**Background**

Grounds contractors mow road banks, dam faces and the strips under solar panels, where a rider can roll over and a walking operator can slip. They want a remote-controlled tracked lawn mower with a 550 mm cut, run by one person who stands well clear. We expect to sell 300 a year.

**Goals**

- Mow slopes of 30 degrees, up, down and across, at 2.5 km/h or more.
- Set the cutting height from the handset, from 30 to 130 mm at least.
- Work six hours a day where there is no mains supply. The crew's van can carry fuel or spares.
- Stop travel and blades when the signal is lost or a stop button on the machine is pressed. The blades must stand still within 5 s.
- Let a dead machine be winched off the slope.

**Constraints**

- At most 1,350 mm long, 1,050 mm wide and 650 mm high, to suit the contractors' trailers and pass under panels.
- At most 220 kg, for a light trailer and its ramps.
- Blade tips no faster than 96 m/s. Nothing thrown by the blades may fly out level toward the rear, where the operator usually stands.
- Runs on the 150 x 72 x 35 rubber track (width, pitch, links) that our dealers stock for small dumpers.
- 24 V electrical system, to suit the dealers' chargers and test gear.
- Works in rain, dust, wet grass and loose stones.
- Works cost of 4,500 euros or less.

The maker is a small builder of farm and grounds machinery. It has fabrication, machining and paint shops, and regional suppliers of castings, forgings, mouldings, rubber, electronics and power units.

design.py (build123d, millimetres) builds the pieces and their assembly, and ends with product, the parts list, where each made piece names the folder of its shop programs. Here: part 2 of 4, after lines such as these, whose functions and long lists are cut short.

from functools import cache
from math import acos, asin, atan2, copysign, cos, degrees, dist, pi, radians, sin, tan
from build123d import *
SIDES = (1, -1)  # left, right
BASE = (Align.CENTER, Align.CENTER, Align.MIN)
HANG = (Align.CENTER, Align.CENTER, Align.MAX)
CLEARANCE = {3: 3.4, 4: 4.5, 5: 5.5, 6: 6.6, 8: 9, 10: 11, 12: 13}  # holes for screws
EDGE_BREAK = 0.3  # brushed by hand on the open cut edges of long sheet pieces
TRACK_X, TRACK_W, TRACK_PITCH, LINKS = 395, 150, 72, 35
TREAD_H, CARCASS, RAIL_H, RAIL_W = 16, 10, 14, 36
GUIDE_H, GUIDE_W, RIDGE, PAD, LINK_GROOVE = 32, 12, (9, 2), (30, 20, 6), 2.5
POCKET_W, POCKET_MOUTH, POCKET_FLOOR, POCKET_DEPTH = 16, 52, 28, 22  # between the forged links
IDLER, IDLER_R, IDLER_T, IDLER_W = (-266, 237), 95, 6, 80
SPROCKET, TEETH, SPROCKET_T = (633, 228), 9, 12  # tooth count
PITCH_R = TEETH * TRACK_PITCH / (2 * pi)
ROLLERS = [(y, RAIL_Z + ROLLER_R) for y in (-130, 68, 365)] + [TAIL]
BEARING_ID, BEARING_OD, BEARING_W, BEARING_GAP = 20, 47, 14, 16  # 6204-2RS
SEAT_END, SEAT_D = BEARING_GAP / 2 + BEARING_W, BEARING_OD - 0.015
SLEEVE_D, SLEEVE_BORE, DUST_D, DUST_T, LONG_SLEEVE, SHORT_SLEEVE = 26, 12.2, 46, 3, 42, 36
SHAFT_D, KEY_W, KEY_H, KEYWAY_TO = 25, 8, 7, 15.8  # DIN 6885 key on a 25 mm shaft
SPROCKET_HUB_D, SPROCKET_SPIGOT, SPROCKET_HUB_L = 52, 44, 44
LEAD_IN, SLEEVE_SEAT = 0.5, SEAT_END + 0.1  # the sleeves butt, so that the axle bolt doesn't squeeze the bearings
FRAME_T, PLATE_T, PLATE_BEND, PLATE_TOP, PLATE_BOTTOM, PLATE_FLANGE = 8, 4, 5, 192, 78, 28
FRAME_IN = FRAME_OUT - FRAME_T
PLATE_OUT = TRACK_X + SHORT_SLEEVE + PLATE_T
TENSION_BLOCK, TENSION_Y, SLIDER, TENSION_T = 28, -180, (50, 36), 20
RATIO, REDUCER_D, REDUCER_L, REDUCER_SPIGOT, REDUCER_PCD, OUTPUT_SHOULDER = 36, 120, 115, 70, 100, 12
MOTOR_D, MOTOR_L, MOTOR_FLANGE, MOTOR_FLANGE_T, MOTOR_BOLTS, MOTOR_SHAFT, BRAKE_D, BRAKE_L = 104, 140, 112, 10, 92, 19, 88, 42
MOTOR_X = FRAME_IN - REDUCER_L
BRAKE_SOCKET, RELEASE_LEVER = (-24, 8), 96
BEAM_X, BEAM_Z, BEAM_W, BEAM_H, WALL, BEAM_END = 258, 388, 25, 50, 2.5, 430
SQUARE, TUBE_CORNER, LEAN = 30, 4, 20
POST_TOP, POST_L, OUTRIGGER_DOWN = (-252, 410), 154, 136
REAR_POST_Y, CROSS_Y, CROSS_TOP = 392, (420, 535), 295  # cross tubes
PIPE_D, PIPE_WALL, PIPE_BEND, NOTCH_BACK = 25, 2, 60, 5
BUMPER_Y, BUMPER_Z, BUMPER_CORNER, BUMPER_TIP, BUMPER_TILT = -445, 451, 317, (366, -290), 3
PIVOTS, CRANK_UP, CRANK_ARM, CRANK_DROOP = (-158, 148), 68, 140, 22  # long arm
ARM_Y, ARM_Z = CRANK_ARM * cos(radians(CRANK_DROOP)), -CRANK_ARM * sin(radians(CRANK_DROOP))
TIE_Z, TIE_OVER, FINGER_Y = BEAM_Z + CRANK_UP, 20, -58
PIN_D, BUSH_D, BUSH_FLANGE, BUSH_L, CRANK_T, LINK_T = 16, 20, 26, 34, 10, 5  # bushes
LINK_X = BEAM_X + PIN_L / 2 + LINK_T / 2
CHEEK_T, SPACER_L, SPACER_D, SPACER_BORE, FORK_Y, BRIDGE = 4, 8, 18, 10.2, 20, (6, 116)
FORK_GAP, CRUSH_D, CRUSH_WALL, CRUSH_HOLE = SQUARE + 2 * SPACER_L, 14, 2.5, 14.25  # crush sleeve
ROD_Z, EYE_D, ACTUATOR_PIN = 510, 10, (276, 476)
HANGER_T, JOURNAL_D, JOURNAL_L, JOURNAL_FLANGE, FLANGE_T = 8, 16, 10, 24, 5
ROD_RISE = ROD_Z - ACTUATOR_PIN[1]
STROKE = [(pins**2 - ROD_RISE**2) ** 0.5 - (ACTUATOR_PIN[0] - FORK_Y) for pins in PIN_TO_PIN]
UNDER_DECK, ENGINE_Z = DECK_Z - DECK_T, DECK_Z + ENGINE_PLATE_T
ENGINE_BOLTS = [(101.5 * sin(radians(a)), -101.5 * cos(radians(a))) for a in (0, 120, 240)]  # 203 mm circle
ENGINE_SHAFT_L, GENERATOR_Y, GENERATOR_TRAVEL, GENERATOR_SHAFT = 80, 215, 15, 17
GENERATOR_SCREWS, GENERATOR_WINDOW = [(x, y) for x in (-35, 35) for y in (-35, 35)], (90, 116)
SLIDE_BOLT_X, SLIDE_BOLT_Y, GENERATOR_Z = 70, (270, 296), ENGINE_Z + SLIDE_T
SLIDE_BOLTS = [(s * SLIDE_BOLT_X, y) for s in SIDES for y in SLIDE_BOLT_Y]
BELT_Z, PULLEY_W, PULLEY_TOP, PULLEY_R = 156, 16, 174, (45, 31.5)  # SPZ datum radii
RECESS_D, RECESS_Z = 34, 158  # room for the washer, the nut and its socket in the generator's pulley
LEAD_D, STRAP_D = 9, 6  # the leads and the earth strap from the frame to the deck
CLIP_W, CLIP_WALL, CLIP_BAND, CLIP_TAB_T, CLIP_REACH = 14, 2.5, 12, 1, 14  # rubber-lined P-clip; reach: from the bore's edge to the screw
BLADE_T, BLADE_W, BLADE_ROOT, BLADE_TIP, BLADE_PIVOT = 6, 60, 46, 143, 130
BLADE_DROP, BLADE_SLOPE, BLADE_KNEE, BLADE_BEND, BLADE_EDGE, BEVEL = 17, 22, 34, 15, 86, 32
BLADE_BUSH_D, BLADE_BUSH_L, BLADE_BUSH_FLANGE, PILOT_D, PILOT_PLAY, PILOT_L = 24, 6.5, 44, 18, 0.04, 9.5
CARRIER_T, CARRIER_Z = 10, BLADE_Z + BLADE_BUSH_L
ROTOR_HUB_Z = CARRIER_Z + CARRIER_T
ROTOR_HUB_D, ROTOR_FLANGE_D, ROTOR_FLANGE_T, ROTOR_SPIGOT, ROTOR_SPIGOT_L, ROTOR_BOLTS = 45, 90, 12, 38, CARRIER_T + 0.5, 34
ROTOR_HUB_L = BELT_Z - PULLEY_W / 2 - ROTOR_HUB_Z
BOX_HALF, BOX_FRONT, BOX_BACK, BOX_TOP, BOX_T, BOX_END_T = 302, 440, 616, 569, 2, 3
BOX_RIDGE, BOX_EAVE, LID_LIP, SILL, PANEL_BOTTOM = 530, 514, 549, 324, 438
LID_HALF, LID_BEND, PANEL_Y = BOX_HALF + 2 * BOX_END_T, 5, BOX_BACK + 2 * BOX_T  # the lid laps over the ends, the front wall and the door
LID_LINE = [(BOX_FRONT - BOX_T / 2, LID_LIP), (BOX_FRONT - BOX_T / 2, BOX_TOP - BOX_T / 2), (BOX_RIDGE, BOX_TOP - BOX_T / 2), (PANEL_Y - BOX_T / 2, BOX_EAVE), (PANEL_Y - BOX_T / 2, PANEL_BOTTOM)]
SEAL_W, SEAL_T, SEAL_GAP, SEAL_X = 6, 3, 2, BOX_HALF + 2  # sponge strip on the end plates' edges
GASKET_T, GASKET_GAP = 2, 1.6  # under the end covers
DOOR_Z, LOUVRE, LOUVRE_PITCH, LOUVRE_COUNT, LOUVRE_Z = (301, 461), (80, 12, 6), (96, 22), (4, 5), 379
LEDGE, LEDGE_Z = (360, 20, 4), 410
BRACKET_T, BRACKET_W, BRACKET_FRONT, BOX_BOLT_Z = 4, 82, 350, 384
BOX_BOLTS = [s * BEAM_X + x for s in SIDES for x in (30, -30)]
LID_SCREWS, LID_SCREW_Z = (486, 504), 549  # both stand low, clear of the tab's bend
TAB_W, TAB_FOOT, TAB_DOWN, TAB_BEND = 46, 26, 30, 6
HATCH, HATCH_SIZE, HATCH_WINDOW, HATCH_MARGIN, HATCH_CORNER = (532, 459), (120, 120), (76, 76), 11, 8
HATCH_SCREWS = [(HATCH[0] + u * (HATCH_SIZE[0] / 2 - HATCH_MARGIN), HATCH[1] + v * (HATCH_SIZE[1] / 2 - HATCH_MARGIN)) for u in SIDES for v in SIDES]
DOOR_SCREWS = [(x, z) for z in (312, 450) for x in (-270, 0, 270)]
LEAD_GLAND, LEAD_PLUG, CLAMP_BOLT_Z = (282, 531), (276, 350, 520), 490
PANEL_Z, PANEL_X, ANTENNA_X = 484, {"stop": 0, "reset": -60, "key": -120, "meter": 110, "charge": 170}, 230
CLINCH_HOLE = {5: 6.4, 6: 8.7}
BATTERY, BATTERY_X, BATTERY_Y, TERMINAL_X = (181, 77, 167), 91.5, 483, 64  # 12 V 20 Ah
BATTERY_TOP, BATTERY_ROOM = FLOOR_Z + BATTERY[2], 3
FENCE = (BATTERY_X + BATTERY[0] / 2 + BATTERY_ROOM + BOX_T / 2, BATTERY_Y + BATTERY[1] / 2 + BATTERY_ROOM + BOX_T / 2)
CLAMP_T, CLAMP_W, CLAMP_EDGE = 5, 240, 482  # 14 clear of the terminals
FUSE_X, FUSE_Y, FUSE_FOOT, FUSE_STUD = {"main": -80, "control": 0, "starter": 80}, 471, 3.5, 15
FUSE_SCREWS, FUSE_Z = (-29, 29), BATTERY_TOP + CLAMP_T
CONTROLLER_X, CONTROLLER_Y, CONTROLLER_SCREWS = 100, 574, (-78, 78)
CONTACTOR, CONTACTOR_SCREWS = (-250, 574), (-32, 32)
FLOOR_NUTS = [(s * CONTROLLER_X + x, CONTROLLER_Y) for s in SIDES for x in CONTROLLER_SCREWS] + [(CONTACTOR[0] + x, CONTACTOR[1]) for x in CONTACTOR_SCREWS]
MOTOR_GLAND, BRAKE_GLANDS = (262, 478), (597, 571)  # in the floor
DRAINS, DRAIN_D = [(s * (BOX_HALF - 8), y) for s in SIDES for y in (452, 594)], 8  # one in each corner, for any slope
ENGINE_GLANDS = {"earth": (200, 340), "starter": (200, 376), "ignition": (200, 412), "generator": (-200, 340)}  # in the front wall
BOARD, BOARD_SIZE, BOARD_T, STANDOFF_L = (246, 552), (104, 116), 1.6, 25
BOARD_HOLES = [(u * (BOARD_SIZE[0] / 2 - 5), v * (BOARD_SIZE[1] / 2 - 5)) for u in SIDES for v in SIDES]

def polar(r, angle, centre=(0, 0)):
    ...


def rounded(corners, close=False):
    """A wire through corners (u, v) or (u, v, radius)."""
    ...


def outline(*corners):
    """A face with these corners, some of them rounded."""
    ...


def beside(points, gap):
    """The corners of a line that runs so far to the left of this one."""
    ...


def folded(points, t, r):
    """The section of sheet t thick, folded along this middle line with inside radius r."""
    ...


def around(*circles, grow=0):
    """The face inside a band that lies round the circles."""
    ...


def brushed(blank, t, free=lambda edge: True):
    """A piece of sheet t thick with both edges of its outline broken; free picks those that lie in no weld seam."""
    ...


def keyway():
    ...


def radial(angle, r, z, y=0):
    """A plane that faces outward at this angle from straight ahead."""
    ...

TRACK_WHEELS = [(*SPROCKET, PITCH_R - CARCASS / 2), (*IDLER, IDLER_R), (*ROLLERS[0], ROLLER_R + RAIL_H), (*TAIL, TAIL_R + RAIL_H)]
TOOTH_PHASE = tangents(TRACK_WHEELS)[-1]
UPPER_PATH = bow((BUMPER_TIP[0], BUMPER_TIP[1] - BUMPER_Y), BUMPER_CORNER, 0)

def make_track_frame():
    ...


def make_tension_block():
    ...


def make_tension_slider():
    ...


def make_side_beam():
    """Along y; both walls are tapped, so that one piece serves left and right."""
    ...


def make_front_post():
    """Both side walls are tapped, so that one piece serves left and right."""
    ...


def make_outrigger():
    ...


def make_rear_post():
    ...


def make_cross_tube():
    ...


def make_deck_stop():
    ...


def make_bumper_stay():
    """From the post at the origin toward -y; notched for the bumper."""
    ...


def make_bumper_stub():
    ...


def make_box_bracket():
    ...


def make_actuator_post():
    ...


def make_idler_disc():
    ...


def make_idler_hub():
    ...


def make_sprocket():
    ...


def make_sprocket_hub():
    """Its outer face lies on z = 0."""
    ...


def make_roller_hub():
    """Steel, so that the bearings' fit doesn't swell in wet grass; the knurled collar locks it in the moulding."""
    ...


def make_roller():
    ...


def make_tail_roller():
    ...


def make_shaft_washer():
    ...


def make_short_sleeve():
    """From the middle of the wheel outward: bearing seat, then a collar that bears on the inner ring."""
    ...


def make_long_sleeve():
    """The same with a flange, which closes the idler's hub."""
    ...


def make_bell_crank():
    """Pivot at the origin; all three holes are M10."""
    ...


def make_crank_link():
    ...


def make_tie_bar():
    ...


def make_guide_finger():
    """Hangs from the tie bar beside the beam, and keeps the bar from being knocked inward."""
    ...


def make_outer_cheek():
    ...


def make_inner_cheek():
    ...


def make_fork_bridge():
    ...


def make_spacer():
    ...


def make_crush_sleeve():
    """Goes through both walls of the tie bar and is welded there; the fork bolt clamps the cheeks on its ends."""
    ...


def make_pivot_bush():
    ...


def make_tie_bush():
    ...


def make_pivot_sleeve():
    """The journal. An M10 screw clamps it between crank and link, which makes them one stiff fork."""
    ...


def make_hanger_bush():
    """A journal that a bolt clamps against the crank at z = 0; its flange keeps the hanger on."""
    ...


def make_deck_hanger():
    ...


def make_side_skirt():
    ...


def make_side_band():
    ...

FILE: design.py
def make_blade_hub():
    """The carrier lies against z = 0. The spigot goes right through it, and the centre bolt's washer bears on its end."""
    bore, spigot, flange, body = SHAFT_D / 2, ROTOR_SPIGOT / 2, ROTOR_FLANGE_D / 2, ROTOR_HUB_D / 2
    with BuildPart() as part:
        with BuildSketch(Plane.XZ):
            add(outline((bore, -ROTOR_SPIGOT_L), (spigot - LEAD_IN, -ROTOR_SPIGOT_L), (spigot, LEAD_IN - ROTOR_SPIGOT_L), (spigot, 0), (flange, 0), (flange, ROTOR_FLANGE_T - LEAD_IN),
                        (flange - LEAD_IN, ROTOR_FLANGE_T), (body, ROTOR_FLANGE_T, 2), (body, ROTOR_HUB_L - LEAD_IN), (body - LEAD_IN, ROTOR_HUB_L), (bore + LEAD_IN, ROTOR_HUB_L), (bore, ROTOR_HUB_L - LEAD_IN)))
        revolve()
        extrude(keyway(), amount=ROTOR_HUB_L, both=True, mode=Mode.SUBTRACT)
        with Locations((ROTOR_BOLTS, 0), (-ROTOR_BOLTS, 0)):
            Hole(10 / 2)
    return part.part


def blade_carrier_blank():
    with BuildPart() as part:
        with BuildSketch():
            add(around((-BLADE_PIVOT, 0, 26), (0, 0, 44)))
            add(around((0, 0, 44), (BLADE_PIVOT, 0, 26)))
            Circle(ROTOR_SPIGOT / 2 + 0.15, mode=Mode.SUBTRACT)
            with GridLocations(2 * ROTOR_BOLTS, 0, 2, 1):
                Circle(CLEARANCE[10] / 2, mode=Mode.SUBTRACT)
            with GridLocations(2 * BLADE_PIVOT, 0, 2, 1):
                Circle(PILOT_D / 2, mode=Mode.SUBTRACT)
        extrude(amount=CARRIER_T)
    return part.part


def make_blade_carrier():
    return brushed(blade_carrier_blank(), CARRIER_T)


@cache
def blade_blank():
    """Pivot at the origin, cranked down toward +x; the cutting side is -y."""
    mid, foot = BLADE_T / 2, BLADE_KNEE + BLADE_DROP / tan(radians(BLADE_SLOPE))
    root, tip = BLADE_ROOT / 2, BLADE_W - BLADE_ROOT / 2
    with BuildPart() as part:
        with BuildSketch(Plane.XZ):
            add(folded([(-30, mid), (BLADE_KNEE, mid), (foot, mid - BLADE_DROP), (BLADE_TIP + 5, mid - BLADE_DROP)], BLADE_T, BLADE_BEND))
        extrude(amount=BLADE_W, both=True)
        with BuildSketch():
            add(outline((-26, root, 20), (-26, -root, 20), (BLADE_EDGE - 3, -root, 2), (BLADE_EDGE + 3, -tip), (BLADE_TIP - 1, -tip), (BLADE_TIP + 1, root, 4)))
            Circle(BLADE_BUSH_D / 2 + 0.25, mode=Mode.SUBTRACT)
        extrude(amount=2 * BLADE_DROP, both=True, mode=Mode.INTERSECT)
    return part.part


def make_blade():
    edge = BLADE_ROOT / 2 - BLADE_W
    with BuildPart() as part:
        add(blade_blank())
        with BuildSketch(Plane.YZ.offset(BLADE_EDGE - 6)):
            add(outline((edge, -BLADE_DROP), polar(2.4 * BLADE_T, BEVEL, (edge, -BLADE_DROP)), (edge, 2 * BLADE_T - BLADE_DROP)))
        extrude(amount=BLADE_TIP, mode=Mode.SUBTRACT)
    return part.part


def make_blade_bush():
    """The pilot stands in the carrier's reamed seat and takes the blade's 7 kN; the bolt only clamps the shoulder, at z = 0."""
    bore, pilot, journal, flange = SLEEVE_BORE / 2, (PILOT_D - PILOT_PLAY) / 2, BLADE_BUSH_D / 2, BLADE_BUSH_FLANGE / 2
    with BuildPart() as part:
        with BuildSketch(Plane.XZ):
            add(outline((bore, -PILOT_L), (pilot - LEAD_IN, -PILOT_L), (pilot, LEAD_IN - PILOT_L), (pilot, 0), (journal, 0), (journal, BLADE_BUSH_L), (flange, BLADE_BUSH_L),
                        (flange, BLADE_BUSH_L + FLANGE_T), (bore, BLADE_BUSH_L + FLANGE_T)))
        revolve()
    return part.part


# ---- Electrical box


def make_box_body():
    """Front wall, floor and sill in one."""
    front, floor, back = BOX_FRONT + BOX_T / 2, CROSS_TOP + BOX_T / 2, BOX_BACK - BOX_T / 2
    in_front = [(x, BOX_BOLT_Z, CLEARANCE[8]) for x in BOX_BOLTS] + [(s * LEAD_GLAND[0], LEAD_GLAND[1], 12.3) for s in SIDES] + [(0, CLAMP_BOLT_Z, CLEARANCE[8])]
    in_front += [(*p, 16.3) for p in ENGINE_GLANDS.values()]
    in_floor = [(s * MOTOR_GLAND[0], MOTOR_GLAND[1], 20.3) for s in SIDES] + [(x, y, CLINCH_HOLE[5]) for x, y in FLOOR_NUTS] + [(BOARD[0] + u, BOARD[1] + v, 4.2) for u, v in BOARD_HOLES]
    in_floor += [(*p, DRAIN_D) for p in DRAINS] + [(0, y, 12.3) for y in BRAKE_GLANDS]
    with BuildPart() as part:
        with BuildSketch(Plane.YZ):
            add(folded([(front, BOX_TOP - BOX_T - LID_BEND - 1), (front, floor), (back, floor), (back, SILL)], BOX_T, BOX_T))
        extrude(amount=BOX_HALF, both=True)
        for plane, holes in ((Plane.XZ.offset(-front), in_front), (Plane.XY.offset(floor), in_floor), (Plane.XZ.offset(-back), [(*p, CLINCH_HOLE[5]) for p in DOOR_SCREWS[:3]])):
            with BuildSketch(plane):
                for u, v, d in holes:
                    with Locations((u, v)):
                        Circle(d / 2)
            extrude(amount=BOX_T, both=True, mode=Mode.SUBTRACT)
    return brushed(part.part, BOX_T, free=lambda edge: abs(edge.center().X) < 1)  # the ends lie in weld seams


def box_ledge_blank():
    """Stiffens the front wall."""
    with BuildPart() as part:
        Box(*LEDGE, align=(Align.CENTER, Align.MAX, Align.MIN))
    return part.part


def make_box_ledge():
    return brushed(box_ledge_blank(), LEDGE[2], free=lambda edge: edge.center().Y < -EDGE_BREAK)


def box_end_blank():
    """Its edge lies back from the lid and the door by the squeezed seal."""
    _, top, ridge, eave, _ = beside(LID_LINE, -BOX_T / 2 - SEAL_GAP)
    door, lap = BOX_BACK - SEAL_GAP, DOOR_Z[1] + 1
    with BuildPart() as part:
        with BuildSketch(Plane.YZ):
            add(outline((BOX_FRONT, CROSS_TOP, 2), (BOX_BACK, CROSS_TOP, 2), (BOX_BACK, SILL), (door, SILL), (door, lap), (eave[0], lap), (*eave, LID_BEND - SEAL_GAP), (*ridge, LID_BEND - SEAL_GAP),
                        (BOX_FRONT, top[1], LID_BEND)))
            with Locations(HATCH):
                RectangleRounded(*HATCH_WINDOW, HATCH_CORNER, mode=Mode.SUBTRACT)
            with Locations(*HATCH_SCREWS):
                Circle(CLINCH_HOLE[5] / 2, mode=Mode.SUBTRACT)
            with Locations(*[(y, LID_SCREW_Z) for y in LID_SCREWS]):
                Circle(CLEARANCE[6] / 2, mode=Mode.SUBTRACT)
        extrude(amount=BOX_END_T / 2, both=True)
    return part.part


def make_box_end():
    return brushed(box_end_blank(), BOX_END_T)


def hatch_plate(t):
    with BuildPart() as part:
        with BuildSketch(Plane.YZ):
            with Locations(HATCH):
                RectangleRounded(*HATCH_SIZE, HATCH_CORNER)
            with Locations(*HATCH_SCREWS):
                Circle(CLEARANCE[5] / 2, mode=Mode.SUBTRACT)
        extrude(amount=t / 2, both=True)
    return part.part


def make_end_cover():
    return hatch_plate(BOX_T)


def make_cover_gasket():
    with BuildPart() as part:
        add(hatch_plate(GASKET_T))
        with BuildSketch(Plane.YZ):
            with Locations(HATCH):
                RectangleRounded(*HATCH_WINDOW, HATCH_CORNER)
        extrude(amount=GASKET_T, both=True, mode=Mode.SUBTRACT)
    return part.part


def box_lid_blank():
    """Front lip, top, slope and switch panel in one; the roof has no opening."""
    in_panel = [(x, PANEL_Z, 22.3) for x in PANEL_X.values()] + [(ANTENNA_X, PANEL_Z, CLEARANCE[6])] + [(*p, CLEARANCE[5]) for p in DOOR_SCREWS[3:]]
    with BuildPart() as part:
        with BuildSketch(Plane.YZ):
            add(folded(LID_LINE, BOX_T, LID_BEND))
        extrude(amount=LID_HALF, both=True)
        with BuildSketch(Plane.XZ.offset(-PANEL_Y)):
            for u, v, d in in_panel:
                with Locations((u, v)):
                    Circle(d / 2)
        extrude(amount=BOX_T, mode=Mode.SUBTRACT)
    return part.part


def make_box_lid():
    return brushed(box_lid_blank(), BOX_T)


def make_lid_tab():
    """Its foot lies under z = 0, welded to the lid; its leg lies against the end plate, at x = 0."""
    mid = -BOX_T / 2
    with BuildPart() as part:
        with BuildSketch(Plane.XZ):
            add(folded([(-TAB_FOOT, mid), (mid, mid), (mid, -TAB_DOWN)], BOX_T, TAB_BEND))
        extrude(amount=TAB_W / 2, both=True)
        with BuildSketch(Plane.YZ):
            with Locations((0, LID_SCREW_Z - BOX_TOP + BOX_T)):
                with GridLocations(LID_SCREWS[1] - LID_SCREWS[0], 0, 2, 1):
                    Circle(CLINCH_HOLE[6] / 2)
        extrude(amount=-BOX_T, mode=Mode.SUBTRACT)
    return part.part


def louvre():
    """The hood of one louvre, standing on y = 0 and open downward."""
    length, width, high = LOUVRE
    with BuildPart() as part:
        with BuildSketch(Plane.YZ):
            add(outline((0, width / 2), (0, -width / 2), (high, -width / 2)))
        extrude(amount=length / 2, both=True)
        with BuildSketch():
            add(outline((-length / 2, 0), (length / 2, 0), (length / 2 - high, high), (high - length / 2, high)))
        extrude(amount=width, both=True, mode=Mode.INTERSECT)
    return part.part


def make_box_door():
    """Laps outside the sill and under the lid's panel; the louvres lie behind the controllers, none behind the board."""
    hood, spots = louvre(), [(p.position.X, LOUVRE_Z + p.position.Y) for p in GridLocations(*LOUVRE_PITCH, *LOUVRE_COUNT)]
    with BuildPart() as part:
        with BuildSketch(Plane.XZ):
            with Locations((0, sum(DOOR_Z) / 2)):
                Rectangle(2 * LID_HALF, DOOR_Z[1] - DOOR_Z[0])
            with Locations(*DOOR_SCREWS[:3]):
                Circle(CLEARANCE[5] / 2, mode=Mode.SUBTRACT)
            with Locations(*DOOR_SCREWS[3:]):
                Circle(CLINCH_HOLE[5] / 2, mode=Mode.SUBTRACT)
        extrude(amount=-BOX_T)
        chamfer([edge for face in part.faces().filter_by(Plane.XZ) for edge in face.outer_wire().edges()], EDGE_BREAK)
        for y, mode in ((BOX_T, Mode.ADD), (0, Mode.SUBTRACT)):
            with Locations(*[(x, y, z) for x, z in spots]):
                add(hood, mode=mode)
        chamfer(part.edges().group_by(Axis.Y)[-1], EDGE_BREAK)  # the louvres' lips
    return part.part


def make_battery_fence():
    x, y = FENCE
    with BuildPart() as part:
        with BuildSketch():
            add(folded([(-x, BOX_FRONT + 20), (-x, y), (x, y), (x, BOX_FRONT + 20)], BOX_T, BOX_T))
        extrude(amount=30)
    return part.part


def make_battery_clamp():
    """An angle that holds down the front of both batteries and carries the fuses; its slot takes up their height."""
    front, top = BOX_FRONT + BOX_T + CLAMP_T / 2, BATTERY_TOP + CLAMP_T / 2
    with BuildPart() as part:
        with BuildSketch(Plane.YZ):
            add(folded([(front, CLAMP_BOLT_Z + 16), (front, top), (CLAMP_EDGE, top)], CLAMP_T, CLAMP_T))
        extrude(amount=CLAMP_W / 2, both=True)
        with BuildSketch(radial(0, 0, CLAMP_BOLT_Z, front)):
            SlotCenterToCenter(4, CLEARANCE[8], rotation=90)
        extrude(amount=CLAMP_T, both=True, mode=Mode.SUBTRACT)
        with Locations(*[(x + u, FUSE_Y, top) for x in FUSE_X.values() for u in FUSE_SCREWS]):
            Cylinder(4 / 2, 2 * CLAMP_T, mode=Mode.SUBTRACT)  # M4
    return part.part


def make_control_board():
    with BuildPart() as part:
        with BuildSketch():
            Rectangle(*BOARD_SIZE)
            with Locations(*BOARD_HOLES):
                Circle(3.2 / 2, mode=Mode.SUBTRACT)
        extrude(amount=BOARD_T)
    return part.part


# ---- Bought units


def make_track():
    """Cross-shaped blocks beside a ridge and its pads outside; inside a rail with a pocket for each tooth between the steel links, and two rows of guide lugs."""
    line, mid = around(*TRACK_WHEELS, grow=CARCASS / 2).outer_wire(), CARCASS / 2
    start = line.param_at_point(polar(PITCH_R, TOOTH_PHASE, SPROCKET))

    def links(shift):
        """Planes on the pitch line: x across the track, z outward."""
        spots = [(start + (k + shift) / LINKS) % 1 for k in range(LINKS)]
        return [Plane((0, p.X, p.Y), x_dir=(1, 0, 0), z_dir=(0, t.Y, -t.X)) for p, t in ((line @ s, line % s) for s in spots)]

    with BuildPart() as tread:
        with Locations((0, 0, mid - 5)):
            Wedge(70, TREAD_H + 5, 34, 15, 13, 55, 21, rotation=(90, 0, 0), align=(Align.CENTER, Align.MIN, Align.CENTER))  # bar
            with Locations((0, -3, 0)):
                Wedge(32, TREAD_H + 4, 62, 13, 15, 19, 47, rotation=(90, 0, 0), align=(Align.CENTER, Align.MIN, Align.CENTER))  # spurs
    with BuildPart() as guide:
        with BuildSketch(Plane.YZ):
            add(outline((-15, -2), (-11, 6 - mid - GUIDE_H), (-5, -mid - GUIDE_H), (5, -mid - GUIDE_H), (11, 6 - mid - GUIDE_H), (15, -2)))
        extrude(amount=GUIDE_W / 2, both=True)
    with BuildPart() as pocket:
        mouth, floor = -mid - RAIL_H, POCKET_DEPTH - mid - RAIL_H
        with BuildSketch(Plane.YZ):
            add(outline((-POCKET_MOUTH / 2, mouth - 6), (POCKET_MOUTH / 2, mouth - 6), (POCKET_FLOOR / 2, floor), (-POCKET_FLOOR / 2, floor)))
        extrude(amount=POCKET_W / 2, both=True)
    with BuildPart() as part:
        for width, inner, outer in ((TRACK_W, 0, 0), (RAIL_W, -RAIL_H, 0), (RIDGE[0], 0, RIDGE[1])):
            with BuildSketch(Plane.YZ):
                add(around(*TRACK_WHEELS, grow=CARCASS + outer))
                add(around(*TRACK_WHEELS, grow=inner), mode=Mode.SUBTRACT)
            extrude(amount=width / 2, both=True)
        with Locations(*links(0)):
            add(pocket.part, mode=Mode.SUBTRACT)
            with Locations((0, 0, mid - 1)):
                Wedge(PAD[0], PAD[2], PAD[1], 5, 5, PAD[0] - 5, PAD[1] - 5, rotation=(90, 0, 0), align=(Align.CENTER, Align.MIN, Align.CENTER))
            with Locations((0, 0, -mid)):
                with GridLocations(TRACK_W - 30, 0, 2, 1):
                    Box(50, LINK_GROOVE, LINK_GROOVE, rotation=(45, 0, 0), mode=Mode.SUBTRACT)
        with Locations(*links(0.5)):
            with GridLocations(RAIL_W + GUIDE_W, 0, 2, 1):
                add(guide.part)
            with GridLocations(TRACK_W / 2 + 3, 0, 2, 1):
                add(tread.part)
    return part.part


def lathed(*corners):
    """A body of revolution about z through corners (r, z)."""
    with BuildPart() as part:
        with BuildSketch(Plane.XZ):
            add(outline(*corners))
        revolve()
    return part.part


def key_seat(z, length):
    """The room of a round-ended key in the +x side of a 25 mm shaft."""
    with BuildPart() as part:
        with BuildSketch(Plane.YZ.offset(SHAFT_D / 2 - 4)):
            with Locations((0, z)):
                SlotOverall(length, KEY_W, rotation=90)
        extrude(amount=KEY_H)
    return part.part


def make_reducer_housing():
    """Mounting face on z = 0, output toward +z."""
    r, back = REDUCER_D / 2, -REDUCER_L
    with BuildPart() as part:
        add(lathed((16.2, FRAME_T - 1), (REDUCER_SPIGOT / 2 - 1, FRAME_T - 1), (REDUCER_SPIGOT / 2, FRAME_T - 2), (REDUCER_SPIGOT / 2, 0), (r, 0, 2), (r, -24), (r - 3, -27), (r - 3, back + 18),
                   (16.2, back + 18), (16.2, back + 36), (44, back + 36), (44, -30), (16.2, -30)))
        with BuildSketch(Plane.XY.offset(back)):
            RectangleRounded(MOTOR_FLANGE, MOTOR_FLANGE, 10)
            Circle(16.2, mode=Mode.SUBTRACT)
        extrude(amount=18)
        with Locations((0, 0, back)):
            Cylinder(40.05, 4, align=BASE, mode=Mode.SUBTRACT)
            with GridLocations(MOTOR_BOLTS, MOTOR_BOLTS, 2, 2):
                Cylinder(6 / 2, 18, align=BASE, mode=Mode.SUBTRACT)
        with PolarLocations(REDUCER_PCD / 2, 4, 45):
            Cylinder(8 / 2, 18, align=HANG, mode=Mode.SUBTRACT)
    return part.part


def make_reducer_output():
    """Planet carrier and shaft, with a key seat and an M12 centre hole."""
    end, back = OUTPUT_SHOULDER + SPROCKET_HUB_L - 2, 56 - REDUCER_L
    with BuildPart() as part:
        add(lathed((0, back), (43, back), (43, -30.2), (16.15, -30.2), (16.15, OUTPUT_SHOULDER), (SHAFT_D / 2 - 0.01, OUTPUT_SHOULDER), (SHAFT_D / 2 - 0.01, end - 1), (SHAFT_D / 2 - 1, end), (6, end), (6, end - 30), (0, end - 30)))
        add(key_seat(OUTPUT_SHOULDER + 21, 32), mode=Mode.SUBTRACT)
    return part.part


def make_reducer_input():
    """Sun gear and the keyed socket for the motor's shaft."""
    back = -REDUCER_L
    with BuildPart() as part:
        add(lathed((MOTOR_SHAFT / 2, back + 6), (16.15, back + 6), (16.15, back + 36.2), (24, back + 36.2), (24, back + 55.8), (0, back + 55.8), (0, back + 41), (MOTOR_SHAFT / 2, back + 41)))
        with Locations((MOTOR_SHAFT / 2, 0, back + 6)):
            Box(5.6, 6, 35, align=BASE, mode=Mode.SUBTRACT)
    return part.part


def make_motor_case():
    """Flange face on z = 0, shaft toward +z; stator, Hall sensors and brake inside, the socket toward -x. The lever lifts the brake by hand, for pushing or winching."""
    r, tail = MOTOR_D / 2, -MOTOR_L - BRAKE_L
    with BuildPart() as part:
        add(lathed((9.6, 3), (40, 3), (40, 0), (r, 0), (r, -MOTOR_L, 4), (BRAKE_D / 2, -MOTOR_L), (BRAKE_D / 2, tail, 6), (0, tail), (0, tail + 12), (33, tail + 12), (33, tail + 24),
                   (9.6, tail + 24), (9.6, 20 - MOTOR_L), (29.5, 20 - MOTOR_L), (29.5, -20), (9.6, -20)))
        with BuildSketch():
            RectangleRounded(MOTOR_FLANGE, MOTOR_FLANGE, 10)
            Circle(r - 2, mode=Mode.SUBTRACT)
            with GridLocations(MOTOR_BOLTS, MOTOR_BOLTS, 2, 2):
                Circle(CLEARANCE[6] / 2, mode=Mode.SUBTRACT)
        extrude(amount=-MOTOR_FLANGE_T)
        with Locations((-r, 0, -100)):
            Box(24, 36, 44)
            Cylinder(10, 24, rotation=(0, -90, 0), align=BASE)
        with Locations((BRAKE_SOCKET[0], 0, tail)):
            Cylinder(6, BRAKE_SOCKET[1], align=HANG)
        with Locations((BRAKE_D / 2 - 4, 0, tail + BRAKE_L / 2)):
            Box(20, 24, 12)
            Cylinder(4, RELEASE_LEVER - BRAKE_D / 2, rotation=(0, 90, 0), align=BASE)
        with Locations((RELEASE_LEVER - 10, 0, tail + BRAKE_L / 2)):
            Cylinder(8, 20, rotation=(0, 90, 0))
    return part.part


def make_motor_rotor():
    """Keyed shaft, magnet drum and brake disc."""
    r, tail = MOTOR_SHAFT / 2, -MOTOR_L - BRAKE_L
    with BuildPart() as part:
        add(lathed((0, 39), (r - 1, 39), (r, 38), (r, -20.2), (29, -20.2), (29, 20.2 - MOTOR_L), (r, 20.2 - MOTOR_L), (r, tail + 23), (32, tail + 23), (32, tail + 13), (0, tail + 13)))
        with Locations((r, 0, 10)):
            Box(5, 6, 26, align=BASE)
    return part.part


ACTUATOR_NOSE, PISTON_Y, PISTON_L = -190, -125, 12


def make_actuator_body():
    """Pin at the origin, rod toward -y; the motor lies above the tube."""
    motor_z = ROD_RISE + 32
    gear_case = (0, ROD_RISE, 17), (0, motor_z, 22)
    with BuildPart() as part:
        with BuildSketch(Plane.XZ.offset(-6)):
            add(around(*gear_case))
        extrude(amount=48)
        fillet(part.edges().group_by(Axis.Y)[-1], 7)
        with BuildSketch(Plane.XZ.offset(12)):  # seam of the gear cover
            add(around(*gear_case, grow=1))
            add(around(*gear_case, grow=-0.8), mode=Mode.SUBTRACT)
        extrude(amount=1, mode=Mode.SUBTRACT)
        with BuildSketch(Plane.XZ.offset(42)):
            with Locations((0, ROD_RISE)):
                RectangleRounded(31, 30, 11)
        extrude(amount=-ACTUATOR_NOSE - 42)
        with BuildSketch(Plane.XZ.offset(-ACTUATOR_NOSE - 3)):  # nose cap
            with Locations((0, ROD_RISE)):
                RectangleRounded(34, 33, 12)
        extrude(amount=-8)
        with BuildSketch(Plane.XZ.offset(-ACTUATOR_NOSE)):  # wiper
            with Locations((0, ROD_RISE)):
                Rectangle(34, 33)
                Circle(13.5, mode=Mode.SUBTRACT)
        extrude(amount=-3, mode=Mode.SUBTRACT)
        with Locations(Plane.XZ.offset(42)):
            with Locations((0, motor_z)):
                add(lathed((0, 0), (21, 0), (21, 12), (19, 12), (19, 13.5), (20, 13.5), (20, 122, 4), (15, 122), (14, 119), (7, 119), (6, 123), (0, 123)))
        with Locations((0, -62, motor_z + 14)):
            Box(20, 44, 16)
            Cylinder(7, 14, align=BASE)
        with BuildSketch(Plane.YZ):
            add(around((0, 0, 11), (-8, ROD_RISE - 12, 13)))
            Circle(EYE_D / 2 + 0.05, mode=Mode.SUBTRACT)
        extrude(amount=BEAM_W / 2 - 0.3, both=True)
        with Locations(Plane.XZ):
            with Locations((0, ROD_RISE)):
                near, far = -PISTON_Y + STROKE[0], -PISTON_Y + PISTON_L + STROKE[1]
                add(lathed((0, near), (12.1, near), (12.1, far), (10.1, far), (10.1, -ACTUATOR_NOSE), (0, -ACTUATOR_NOSE)), mode=Mode.SUBTRACT)
    return part.part


def make_actuator_rod():
    """In the body's coordinates: nut, rod and eye."""
    eye = ACTUATOR_PIN[0] - FORK_Y
    with BuildPart() as part:
        with Locations(Plane.XZ):
            with Locations((0, ROD_RISE)):
                add(lathed((0, -PISTON_Y), (12, -PISTON_Y), (12, PISTON_L - PISTON_Y), (10, PISTON_L - PISTON_Y), (10, eye), (0, eye)))
        with Locations(Plane.YZ):
            with Locations((-eye, ROD_RISE)):
                Cylinder(11, SQUARE - 0.6)
                Cylinder(EYE_D / 2 + 0.05, SQUARE, mode=Mode.SUBTRACT)
    return part.part


# The engine's parts stand on its mounting face, z = 0.
CASE_TOP, SHROUD_TOP, SHROUD_R, NOSE, FAN_R, STARTER = 165, 251, 122, (80, -252), 84, (98, 72)
FLYWHEEL_BRAKE = (-88, 64)


def shroud_plan(grow=0):
    return around((0, 0, SHROUD_R), (14 - NOSE[0], NOSE[1] + 14, 14), (NOSE[0] - 14, NOSE[1] + 14, 14), grow=grow)


def make_engine_block():
    """Sump, crankcase, finned cylinder, ribbed rocker cover, plug cap, carburettor, starter, and the solenoid that holds the flywheel brake off."""
    with BuildPart() as part:
        add(lathed((16.1, 0), (115, 0), (115, 22), (104, 40), (104, 52), (108, 52), (108, 60), (100, 60), (96, CASE_TOP), (16.1, CASE_TOP), (16.1, 135), (62, 135), (62, 65), (16.1, 65)))
        with Locations(*ENGINE_BOLTS):
            Cylinder(8 / 2, 20, align=BASE, mode=Mode.SUBTRACT)
        with BuildSketch(Plane.XZ.offset(80)):
            with Locations((0, 112)):
                RectangleRounded(86, 84, 20)
        extrude(amount=150)
        for y in range(111, 225, 12):
            with BuildSketch(Plane.XZ.offset(y)):
                with Locations((0, 112)):
                    RectangleRounded(124, 102, 14)
            extrude(amount=4)
        with BuildSketch(Plane.XZ.offset(228)):
            with Locations((0, 108)):
                RectangleRounded(104, 84, 16)
        extrude(amount=8)
        with BuildSketch(Plane.XZ.offset(236)):
            with Locations((0, 108)):
                RectangleRounded(84, 64, 14)
        extrude(amount=22, taper=10)
        with Locations(Plane.XZ.offset(236)):
            with Locations((0, 108)):
                with GridLocations(88, 68, 2, 2):
                    Cylinder(5, 6, align=BASE)
            with Locations((-8, 148)):
                with GridLocations(15, 0, 4, 1):
                    Box(5, 28, 28)  # ribs
        with BuildSketch(Plane.XZ.offset(250)):  # plug cap and its lead
            with Locations((50, 138)):
                SlotOverall(50, 18)
                SlotOverall(34, 6, mode=Mode.SUBTRACT)
        extrude(amount=8)
        with Locations((36, -232, 138)):
            Cylinder(8, 20, rotation=(90, 0, 0), align=BASE)
        with Locations((*FLYWHEEL_BRAKE, 96)):
            Cylinder(17, 46, align=BASE)
        with Locations((40, -196, 112)):
            Cylinder(16, 120, rotation=(0, 90, 0), align=BASE)
        with Locations((135, -196, 75)):
            Cylinder(24, 62, align=BASE)
        with Locations((-40, -170, 112)):
            Cylinder(15, 58, rotation=(0, -90, 0), align=BASE)
        with Locations((*STARTER, 46)):
            Cylinder(32, 98, align=BASE)
        with Locations((STARTER[0], STARTER[1] + 22, 110)):
            Cylinder(14, 24, rotation=(-90, 0, 0), align=BASE)  # starter and ignition socket
    return part.part

def make_crankshaft():
    """Keyed 25 mm output with an M12 centre hole, crank webs, flywheel and fan."""
    end, shoulder = -ENGINE_SHAFT_L, PULLEY_TOP - ENGINE_Z
    with BuildPart() as part:
        add(lathed((0, end + 34), (6, end + 34), (6, end), (SHAFT_D / 2 - 1, end), (SHAFT_D / 2 - 0.01, end + 1), (SHAFT_D / 2 - 0.01, shoulder), (16, shoulder), (16, 65.2), (58, 65.2), (58, 134.8), (16, 134.8),
                   (16, CASE_TOP + 12), (FAN_R, CASE_TOP + 12), (FAN_R, CASE_TOP + 46), (20, CASE_TOP + 50), (20, CASE_TOP + 66), (0, CASE_TOP + 66)))
        add(key_seat(shoulder - 32, 56), mode=Mode.SUBTRACT)
        with Locations((0, 0, CASE_TOP + 44)):
            with PolarLocations(FAN_R - 22, 14):
                Box(36, 2, 30, rotation=(0, 0, 25), align=BASE)
    return part.part


def make_engine_shroud():
    """Round over the fan, falling and narrowing to the nose."""
    side = [(SHROUD_R + 10, CASE_TOP), (SHROUD_R + 10, SHROUD_TOP), (-100, SHROUD_TOP, 120), (NOSE[1] - 10, SHROUD_TOP - 34), (NOSE[1] - 10, CASE_TOP)]
    fall = degrees(atan2(side[2][1] - side[3][1], side[2][0] - side[3][0]))
    with BuildPart() as part:
        extrude(Pos(Z=CASE_TOP) * shroud_plan(), amount=SHROUD_TOP - CASE_TOP)
        extrude(Plane.YZ * outline(*side), amount=2 * SHROUD_R, both=True, mode=Mode.INTERSECT)
        wall = shroud_plan().outer_wire()
        top = part.edges().filter_by(lambda edge: edge.bounding_box().min.Z > CASE_TOP + 1)
        fillet(top.filter_by(lambda edge: wall.distance_to(((edge @ 0.5).X, (edge @ 0.5).Y, 0)) < 0.1), 9)
        with BuildSketch(Plane((0, *side[3]), x_dir=(1, 0, 0), z_dir=(0, *polar(1, 90 + fall)))):  # sunk field on the nose
            add(outline((-44, 26, 8), (44, 26, 8), (62, 140, 8), (-62, 140, 8)))
        extrude(amount=-2, taper=60, mode=Mode.SUBTRACT)
        with Locations((0, 0, CASE_TOP)):
            Cylinder(FAN_R + 6, SHROUD_TOP, align=BASE, mode=Mode.SUBTRACT)
        with BuildSketch(Plane.XY.offset(CASE_TOP + 20)):  # seam between its two shells
            add(shroud_plan(5))
            add(shroud_plan(-1.5), mode=Mode.SUBTRACT)
        extrude(amount=2, mode=Mode.SUBTRACT)
    return part.part


def make_fan_guard():
    """A cone with seven grilles and a screw pocket between each two; on top a sunk ring of slots round a raised middle."""
    foot, top, high, fields = 110, 80, 38, 7
    with BuildPart() as part:
        add(lathed((foot - 5, 0), (foot, 0), (foot, 4), (top, high, 5), (75, high), (74, high - 2), (37, high - 2), (36, high + 4), (0, high + 5), (0, high - 5), (top - 1, high - 5), (foot - 5, 4)))
        for row in range(4):
            r = foot - 8 - row * 6
            with Locations((0, 0, 9 + row * 6.8)):
                with Locations(*[Rot(Z=360 / fields * f + 10 * c - 45) * Pos(X=r) for f in range(fields) for c in range(4)]):
                    Box(24, r * 0.15, 4.8, mode=Mode.SUBTRACT)
        with Locations((0, 0, high)):
            with PolarLocations(66, 4 * fields):
                Box(10, 11, 12, mode=Mode.SUBTRACT)
        with PolarLocations(foot - 8, fields, 180 / fields - 30):
            Cylinder(8, 4, align=BASE)
            with Locations((0, 0, 4)):
                Cylinder(6.5, 20, align=BASE, mode=Mode.SUBTRACT)  # pockets
                Cylinder(4.5, 4, align=BASE)  # screw heads
    return part.part


def make_air_cleaner():
    plan = [(88, -246, 14), (194, -246, 46), (194, -80, 40), (124, -80, 10)]
    with BuildPart() as part:
        extrude(Pos(Z=137) * outline(*plan), amount=92)
        fillet(part.edges().group_by(Axis.Z)[-1], 7)
        with BuildSketch(Plane.XY.offset(171)):  # rim of the cover
            add(outline(*plan))
            offset(amount=3)
        extrude(amount=5)
        with Locations((140, -168, 229)):
            add(lathed((0, 0), (20, 0), (20, 5), (17, 6), (21, 9), (21, 15, 3), (0, 17)))
    return part.part


FILLER, VENT = (62, 192), (146, -12)
TANK_Z = (150, 227)


def make_fuel_tank():
    with BuildPart() as part:
        with BuildSketch(Plane.XY.offset(TANK_Z[0])):
            add(outline((-172, -50, 16), (172, -50, 16), (172, 256, 70), (-172, 256, 70)))
        extrude(amount=TANK_Z[1] - TANK_Z[0])
        fillet(part.edges().group_by(Axis.Z)[-1], 10)
        extrude(shroud_plan(), amount=SHROUD_TOP, mode=Mode.SUBTRACT)
        with Locations((*FILLER, TANK_Z[1])):
            add(lathed((0, 0), (28, 0), (26, 18), (33, 20, 5), (33, 41, 13), (0, 44)))
            with Locations((0, 0, 24)):
                with PolarLocations(31.5, 10):
                    Cylinder(2.5, 7, align=BASE)
    return part.part


def make_tank_vent():
    with BuildPart() as part:
        add(hexagon(21, 7))
        add(lathed((0, 0), (9, 0), (9, 24), (7, 26), (7, 34, 2), (0, 34)))
    return part.part


def make_muffler():
    """It blows forward, away from the tank and the cables."""
    with BuildPart() as part:
        with Locations((-152, -138, 110)):
            Box(108, 128, 106)
        fillet(part.edges(), 14)
        with Locations((-170, -202, 88)):
            Cylinder(11, 12, rotation=(90, 0, 0), align=BASE)
            Cylinder(9, 12, rotation=(90, 0, 0), align=BASE, mode=Mode.SUBTRACT)
    return part.part


def make_muffler_guard():
    """A wire hoop with one upright, in front of the muffler."""
    path = Plane.XZ.offset(204.5) * rounded([(-96, 62), (-210, 62, 14), (-210, 158, 22), (-96, 184)])
    with BuildPart() as part:
        with BuildSketch(Plane(path @ 0, z_dir=path % 0)):
            Circle(2.5)
        sweep(path=path)
        with Locations((-124, -204.5, 62)):
            Cylinder(2.45, 48, align=BASE)
    return part.part


def make_generator_case():
    """Stands on z = 0, shaft down; rectifier and regulator on top."""
    with BuildPart() as part:
        add(lathed((12.1, 0), (65, 0), (65, 22), (62, 22), (62, 86), (65, 86), (65, 104), (54, 124, 5), (0, 124), (0, 100), (12.1, 100), (12.1, 86), (42.5, 86), (42.5, 22), (12.1, 22)))
        with Locations(*GENERATOR_SCREWS):
            Cylinder(8 / 2, 18, align=BASE, mode=Mode.SUBTRACT)
        with Locations((0, 0, 30)):
            with PolarLocations(62, 20, 9):
                Box(6, 6, 48, align=BASE, mode=Mode.SUBTRACT)
        with Locations((-56, 0, 95)):
            Cylinder(9, 24, rotation=(0, -90, 0), align=BASE)  # socket
    return part.part


def make_generator_rotor():
    shoulder, foot, r = PULLEY_TOP - GENERATOR_Z, RECESS_Z - GENERATOR_Z, GENERATOR_SHAFT / 2
    with BuildPart() as part:
        add(lathed((0, foot - 15), (6, foot - 15), (6, foot + 1), (r, foot + 1), (r, shoulder), (12, shoulder), (12, 22.2), (42, 22.2), (42, 85.8), (12, 85.8), (12, 99), (0, 99)))
        with Locations((r, 0, shoulder - 2)):
            Box(4, 5, 12, align=HANG)  # key
    return part.part


def pulley(r, bore, hub, recess, slot):
    """One SPZ groove about z = 0, hub upward; slot: the keyway's width and reach."""
    half, top = PULLEY_W / 2, PULLEY_TOP - BELT_Z
    foot = [(bore, RECESS_Z - BELT_Z), (recess / 2, RECESS_Z - BELT_Z), (recess / 2, -half)] if recess else [(bore, -half)]
    with BuildPart() as part:
        add(lathed(*foot, (r + 2, -half), (r + 2, -4.85), (r - 9, -1.3), (r - 9, 1.3), (r + 2, 4.85), (r + 2, half), (hub, half), (hub, top), (bore, top)))
        Box(slot[1], slot[0], 3 * top, align=(Align.MIN, Align.CENTER, Align.CENTER), mode=Mode.SUBTRACT)
    return part.part


def make_belt():
    wheels = (0, 0, PULLEY_R[0]), (0, GENERATOR_Y, PULLEY_R[1])
    path = around(*wheels).outer_wire()
    with BuildPart() as part:
        with BuildSketch(Plane(path @ 0, x_dir=(path % 0).cross(Vector(0, 0, 1)), z_dir=path % 0)):
            add(outline((2, -4.85), (2, 4.85), (-6, 2.27), (-6, -2.27)))
        sweep(path=path)
    return part.part


def make_battery():
    with BuildPart() as part:
        Box(*BATTERY, align=BASE)
        fillet(part.edges().filter_by(Axis.Z), 4)
        chamfer(part.edges().group_by(Axis.Z)[-1], 2)
        with Locations(*[(s * TERMINAL_X, 20, BATTERY[2]) for s in SIDES]):
            Cylinder(7, 8, align=BASE)  # terminals
    return part.part


def footed(size, foot, screws, screw, t=3):
    """A housing on a foot plate, with a hole at each end."""
    with BuildPart() as part:
        with BuildSketch():
            RectangleRounded(*foot, 4)
            with Locations(*[(x, 0) for x in screws]):
                Circle(CLEARANCE[screw] / 2, mode=Mode.SUBTRACT)
        extrude(amount=t)
        Box(*size, align=BASE)
    return part.part


def make_motor_controller():
    with BuildPart() as part:
        add(footed((136, 60, 44), (172, 60), CONTROLLER_SCREWS, 5))
        with Locations((0, 0, 44)):
            with GridLocations(0, 7, 1, 5):
                Box(136, 2, 8, align=BASE)  # fins
            with Locations((0, -23, 0)):
                with GridLocations(32, 0, 4, 1):
                    Box(18, 12, 10, align=BASE)  # sockets: plus, minus, signal, motor
    return part.part


def make_contactor():
    with BuildPart() as part:
        add(footed((44, 44, 58), (80, 30), CONTACTOR_SCREWS, 5))
        with Locations((-12, 8, 58), (12, 8, 58), (0, -14, 58)):
            Cylinder(5, 10, align=BASE)  # two studs and the coil's socket
    return part.part


def make_fuse_holder():
    with BuildPart() as part:
        add(footed((46, 22, 20), (70, 22), FUSE_SCREWS, 4, FUSE_FOOT))
        with Locations(*[(s * FUSE_STUD, 0, 20) for s in SIDES]):
            Cylinder(5, 6, align=BASE)
    return part.part


def make_receiver():
    with BuildPart() as part:
        Box(47, 26, 15, align=BASE)
        fillet(part.edges().filter_by(Axis.Z), 3)
    return part.part


def panel_unit(*head):
    """A unit for a 22 mm hole, the panel's face on z = 0."""
    return lathed((0, -44), (10, -44), (10, -14), (11, -14), (11, 0), *head)


def make_key_switch():
    with BuildPart() as part:
        add(panel_unit((15, 0), (15, 8), (9, 12), (0, 12)))
        with Locations((0, 0, 12)):
            Box(3, 20, 18, align=BASE)
    return part.part


def make_antenna():
    """An elbow holds the whip upright, clear of the box; it stands toward -y."""
    with BuildPart() as part:
        add(lathed((0, -12), (3, -12), (3, 0), (6, 0), (6, 51, 3), (0, 51)))
        with Locations(Plane.XZ.shift_origin((0, 0, 45))):
            add(lathed((0, 0), (5, 0), (3.5, 66, 3), (0, 66)))
    return part.part


def make_lead_plug():
    """Both halves of the sealed plug in an actuator's lead."""
    return lathed((2.5, -16), (4, -16), (6, -10), (6, 0), (7, 0), (7, 9), (4, 16), (2.5, 16))


def p_clip(d):
    """Stands on z = 0 and grips a lead of diameter d that runs along x; its tab points to -y."""
    r, screw = d / 2 + CLIP_WALL, d / 2 + CLIP_REACH
    with BuildPart() as part:
        with BuildSketch():
            with Locations((0, -screw / 2)):
                Rectangle(CLIP_BAND, screw)
            with Locations((0, -screw)):
                Circle(CLIP_BAND / 2)
                Circle(CLEARANCE[5] / 2, mode=Mode.SUBTRACT)
        extrude(amount=CLIP_TAB_T)
        with BuildSketch(Plane.YZ):
            with Locations((0, r)):
                Circle(r)
                Rectangle(r, r, align=(Align.MAX, Align.MAX))
                Circle(d / 2, mode=Mode.SUBTRACT)
        extrude(amount=CLIP_W / 2, both=True)
    return part.part


def make_lead_clip():
    return p_clip(LEAD_D)


def make_earth_clip():
    return p_clip(STRAP_D)


def make_lid_seal():
    _, top, ridge, eave, back = beside(LID_LINE, -BOX_T / 2 - SEAL_T / 2)
    with BuildPart() as part:
        with BuildSketch(Plane.YZ):
            add(folded([(BOX_FRONT + LID_BEND, top[1]), ridge, eave, (back[0], DOOR_Z[1] + 1)], SEAL_T, LID_BEND - SEAL_T))
        extrude(amount=SEAL_W / 2, both=True)
    return part.part


def make_door_seal():
    with BuildPart() as part:
        Box(SEAL_W, SEAL_T, DOOR_Z[1] - SILL, align=(Align.CENTER, Align.MAX, Align.MIN))
    return part.part


def make_earth_post():
    return lathed((0, -9), (4, -9), (4, 0), (16, 0), (16, 7), (13, 9), (12, 9), (12, 15, 3), (0, 16))


def make_pipe_plug():
    r = PIPE_D / 2
    return lathed((0, 5), (r - 4, 4.5), (r, 2), (r, 0), (r - PIPE_WALL + 0.3, 0), (r - PIPE_WALL + 0.3, -11), (r - PIPE_WALL - 1, -12), (r - 4, -12), (r - 4, 0), (0, 0))


def make_square_plug():
    with BuildPart() as part:
        with BuildSketch():
            RectangleRounded(SQUARE, SQUARE, TUBE_CORNER)
        extrude(amount=3)
        with BuildSketch():
            RectangleRounded(SQUARE - 2 * WALL + 0.6, SQUARE - 2 * WALL + 0.6, TUBE_CORNER - WALL + 0.3)
        extrude(amount=-9)
        Box(SQUARE - 9, SQUARE - 9, 9, align=HANG, mode=Mode.SUBTRACT)
    return part.part


# ---- Standard parts

FLATS = {6: 10, 8: 13, 10: 16, 12: 18, 16: 22, 20: 26, 22: 27}


def hexagon(flats, high):
    with BuildPart() as part:
        with BuildSketch():
            RegularPolygon(flats / 2, 6, major_radius=False)
        extrude(amount=high)
        add(lathed((0, 0), (flats * 0.6, 0), (flats * 0.6, high - flats * 0.07), (flats * 0.48, high), (0, high)), mode=Mode.INTERSECT)
    return part.part


@cache
def hex_bolt(d, length):
    with BuildPart() as part:
        add(hexagon(FLATS[d], {6: 4, 8: 5.3, 10: 6.4, 12: 7.5}[d]))
        Cylinder(d / 2, length, align=HANG)
    return part.part


def socket_head(head, high, key, *shank):
    with BuildPart() as part:
        add(lathed((0, high), *head, *shank))
        with BuildSketch(Plane.XY.offset(high)):
            RegularPolygon(key / 2, 6, major_radius=False)
        extrude(amount=-high * 0.55, mode=Mode.SUBTRACT)
    return part.part


@cache
def button_screw(d, length):
    r, high, key = {3: (2.85, 1.65, 2), 4: (3.8, 2.2, 2.5), 5: (4.75, 2.75, 3), 6: (5.25, 3.3, 4), 8: (7, 4.4, 5), 10: (8.75, 5.5, 6)}[d]
    return socket_head([(r * 0.5, high), (r * 0.84, high * 0.6), (r, high * 0.15), (r, 0)], high, key, (d / 2, 0), (d / 2, -length), (0, -length))


@cache
def cap_screw(d, length):
    r, key = {6: (5, 5), 8: (6.5, 6), 12: (9, 10)}[d]
    return socket_head([(r - d / 10, d), (r, d * 0.9), (r, 0)], d, key, (d / 2, 0), (d / 2, -length), (0, -length))


SHOULDER = {10: (8, 7, 8, 13)}  # ISO 7379: head radius, head height, thread, thread length


@cache
def shoulder_screw(d, length):
    r, high, thread, tail = SHOULDER[d]
    return socket_head([(r - 1, high), (r, high - 1), (r, 0)], high, d / 2, (d / 2 - 0.01, 0), (d / 2 - 0.01, -length), (thread / 2, -length), (thread / 2, -length - tail), (0, -length - tail))


@cache
def nut(d, high, collar=0):
    with BuildPart() as part:
        add(hexagon(FLATS[d], high))
        if collar:
            add(lathed((0, high), (FLATS[d] * 0.47, high), (FLATS[d] * 0.4, high + collar), (0, high + collar)))
        Hole(d / 2)
    return part.part


@cache
def ring(bore, outside, high):
    return lathed((bore / 2, 0), (outside / 2, 0), (outside / 2, high), (bore / 2, high))


def clinch_nut(d, body, high):
    return lathed((d / 2, -0.9), (CLINCH_HOLE[d] / 2, -0.9), (CLINCH_HOLE[d] / 2, 0), (body / 2, 0), (body / 2, high), (d / 2, high))


def gland(d, flats, high, bore):
    with BuildPart() as part:
        add(hexagon(flats, 3.5))
        add(lathed((0, -8), (d / 2, -8), (d / 2, 0), (d / 2 - 0.4, 0), (d / 2 - 0.4, 5.5), (flats * 0.555, 5.5), (flats * 0.555, high - 6), (d / 2 - 0.4, high), (0, high)))
        Hole(bore / 2)
    return part.part


def axis(point, way):
    """A place whose z points this way."""
    return Location(Plane(point, x_dir=(0, 1, 0) if abs(way[0]) > 0.99 else (1, 0, 0), z_dir=way))


def outward(s, x, y, z):
    return axis((s * x, y, z), (s, 0, 0))


def inward(s, x, y, z):
    return axis((s * x, y, z), (-s, 0, 0))


UP, DOWN, AHEAD, ASTERN = (0, 0, 1), (0, 0, -1), (0, -1, 0), (0, 1, 0)
WHEELS = [(s, *p) for s in SIDES for p in (IDLER, *ROLLERS)]  # left idler, four rollers, then the right side
CRANKS = [(s, y) for s in SIDES for y in PIVOTS]
HANGER_PINS = [(s, y + ARM_Y, BEAM_Z + ARM_Z) for s, y in CRANKS]

if __name__ == "__main__":
    track, track_frame, side_beam, roller, long_sleeve, short_sleeve = make_track(), make_track_frame(), make_side_beam(), make_roller(), make_long_sleeve(), make_short_sleeve()
    tension_block, tension_slider, front_post, rear_post, outrigger = make_tension_block(), make_tension_slider(), make_front_post(), make_rear_post(), make_outrigger()
    cross_tube, deck_stop, stay, stub, box_bracket, actuator_post = make_cross_tube(), make_deck_stop(), make_bumper_stay(), make_bumper_stub(), make_box_bracket(), make_actuator_post()
    idler_disc, idler_hub, sprocket, sprocket_hub = make_idler_disc(), make_idler_hub(), make_sprocket(), make_sprocket_hub()
    reducer_housing, reducer_output, reducer_input, motor_case, motor_rotor = make_reducer_housing(), make_reducer_output(), make_reducer_input(), make_motor_case(), make_motor_rotor()
    bell_crank, crank_link, tie_bar, finger, bridge = make_bell_crank(), make_crank_link(), make_tie_bar(), make_guide_finger(), make_fork_bridge()
    outer_cheek, inner_cheek, spacer, pivot_bush, hanger_bush = make_outer_cheek(), make_inner_cheek(), make_spacer(), make_pivot_bush(), make_hanger_bush()
    tie_bush, pivot_sleeve, tail_roller, roller_hub, shaft_washer = make_tie_bush(), make_pivot_sleeve(), make_tail_roller(), make_roller_hub(), make_shaft_washer()
    side_skirt, side_band, lid_tab, lid_seal, door_seal, cover_gasket, lead_plug = make_side_skirt(), make_side_band(), make_lid_tab(), make_lid_seal(), make_door_seal(), make_cover_gasket(), make_lead_plug()
    actuator_body, actuator_rod, hanger = make_actuator_body(), make_actuator_rod(), make_deck_hanger()
    blade, blade_bush, box_end, end_cover, battery, controller = make_blade(), make_blade_bush(), make_box_end(), make_end_cover(), make_battery(), make_motor_controller()
    pipe_plug, square_plug, sprocket_key, crush_sleeve, fuse_holder = make_pipe_plug(), make_square_plug(), key_seat(0, 32), make_crush_sleeve(), make_fuse_holder()
    clinch5, clinch6, gland12, gland16, gland20 = clinch_nut(5, 8.7, 2), clinch_nut(6, 11, 4), gland(12, 15, 22, 6.5), gland(16, 19, 25, 10), gland(20, 24, 28, 13)
    m12_lock, m8_lock, m6_lock, m12_washer, m8_washer = nut(12, 10.8, 3.6), nut(8, 6.8, 2.4), nut(6, 5.2, 1.8), ring(13, 24, 2.5), ring(8.4, 16, 1.6)

    engine, generator = Pos(0, 0, ENGINE_Z), Pos(0, GENERATOR_Y, GENERATOR_Z)
    reducers, motors = [outward(s, FRAME_IN, *SPROCKET) for s in SIDES], [outward(s, MOTOR_X, *SPROCKET) for s in SIDES]
    posts = [Pos(s * BEAM_X, *POST_TOP) * Rot(X=LEAN) for s in SIDES]
    seats = [outward(s, TRACK_X, y, z) * Pos(Z=z0) for s, y, z in WHEELS for z0 in (BEARING_GAP / 2, -SEAT_END)]
    rollers, plate_axles = [w for w in WHEELS if w[1:] != IDLER], [(s, *p) for s in SIDES for p in ROLLERS[:-1]]
    axle_ends = [outward(s, TRACK_X + LONG_SLEEVE, *IDLER) for s in SIDES] + [outward(s, PLATE_OUT, y, z) for s, y, z in plate_axles]
    shaft_ends = [outward(s, TRACK_X + SPROCKET_T / 2, *SPROCKET) for s in SIDES] + [axis((0, 0, ROTOR_HUB_Z - ROTOR_SPIGOT_L), DOWN)]
    blades = [Rot(Z=a) * Pos(BLADE_PIVOT, 0, 0) for a in (0, 180)]
    tension_head = IDLER[0] + SLIDER[0] / 2 + 110
    fork_in, fork_out = BEAM_X - FORK_GAP / 2, BEAM_X + FORK_GAP / 2
    bumper, upper_path = Pos(0, BUMPER_Y, BUMPER_Z), rounded(UPPER_PATH)
    tips = [bumper * Rot(X=BUMPER_TILT) * Location(Plane(upper_path @ end, z_dir=(upper_path % end) * (2 * end - 1))) for end in (1, 0)]
    pin_heads = [outward(s, LINK_X + LINK_T / 2, y, z) for z in (BEAM_Z, TIE_Z) for s, y in CRANKS]
    generator_bolts = [Pos(x, y, GENERATOR_Z) for x, y in SLIDE_BOLTS]
    clamp_bolt = axis((0, BOX_FRONT, CLAMP_BOLT_Z), AHEAD)
    panel = {name: axis((x, PANEL_Y, PANEL_Z), ASTERN) for name, x in PANEL_X.items()}
    antenna = axis((ANTENNA_X, PANEL_Y, PANEL_Z), ASTERN)
    lead_glands = [axis((s * LEAD_GLAND[0], BOX_FRONT, LEAD_GLAND[1]), AHEAD) for s in SIDES]
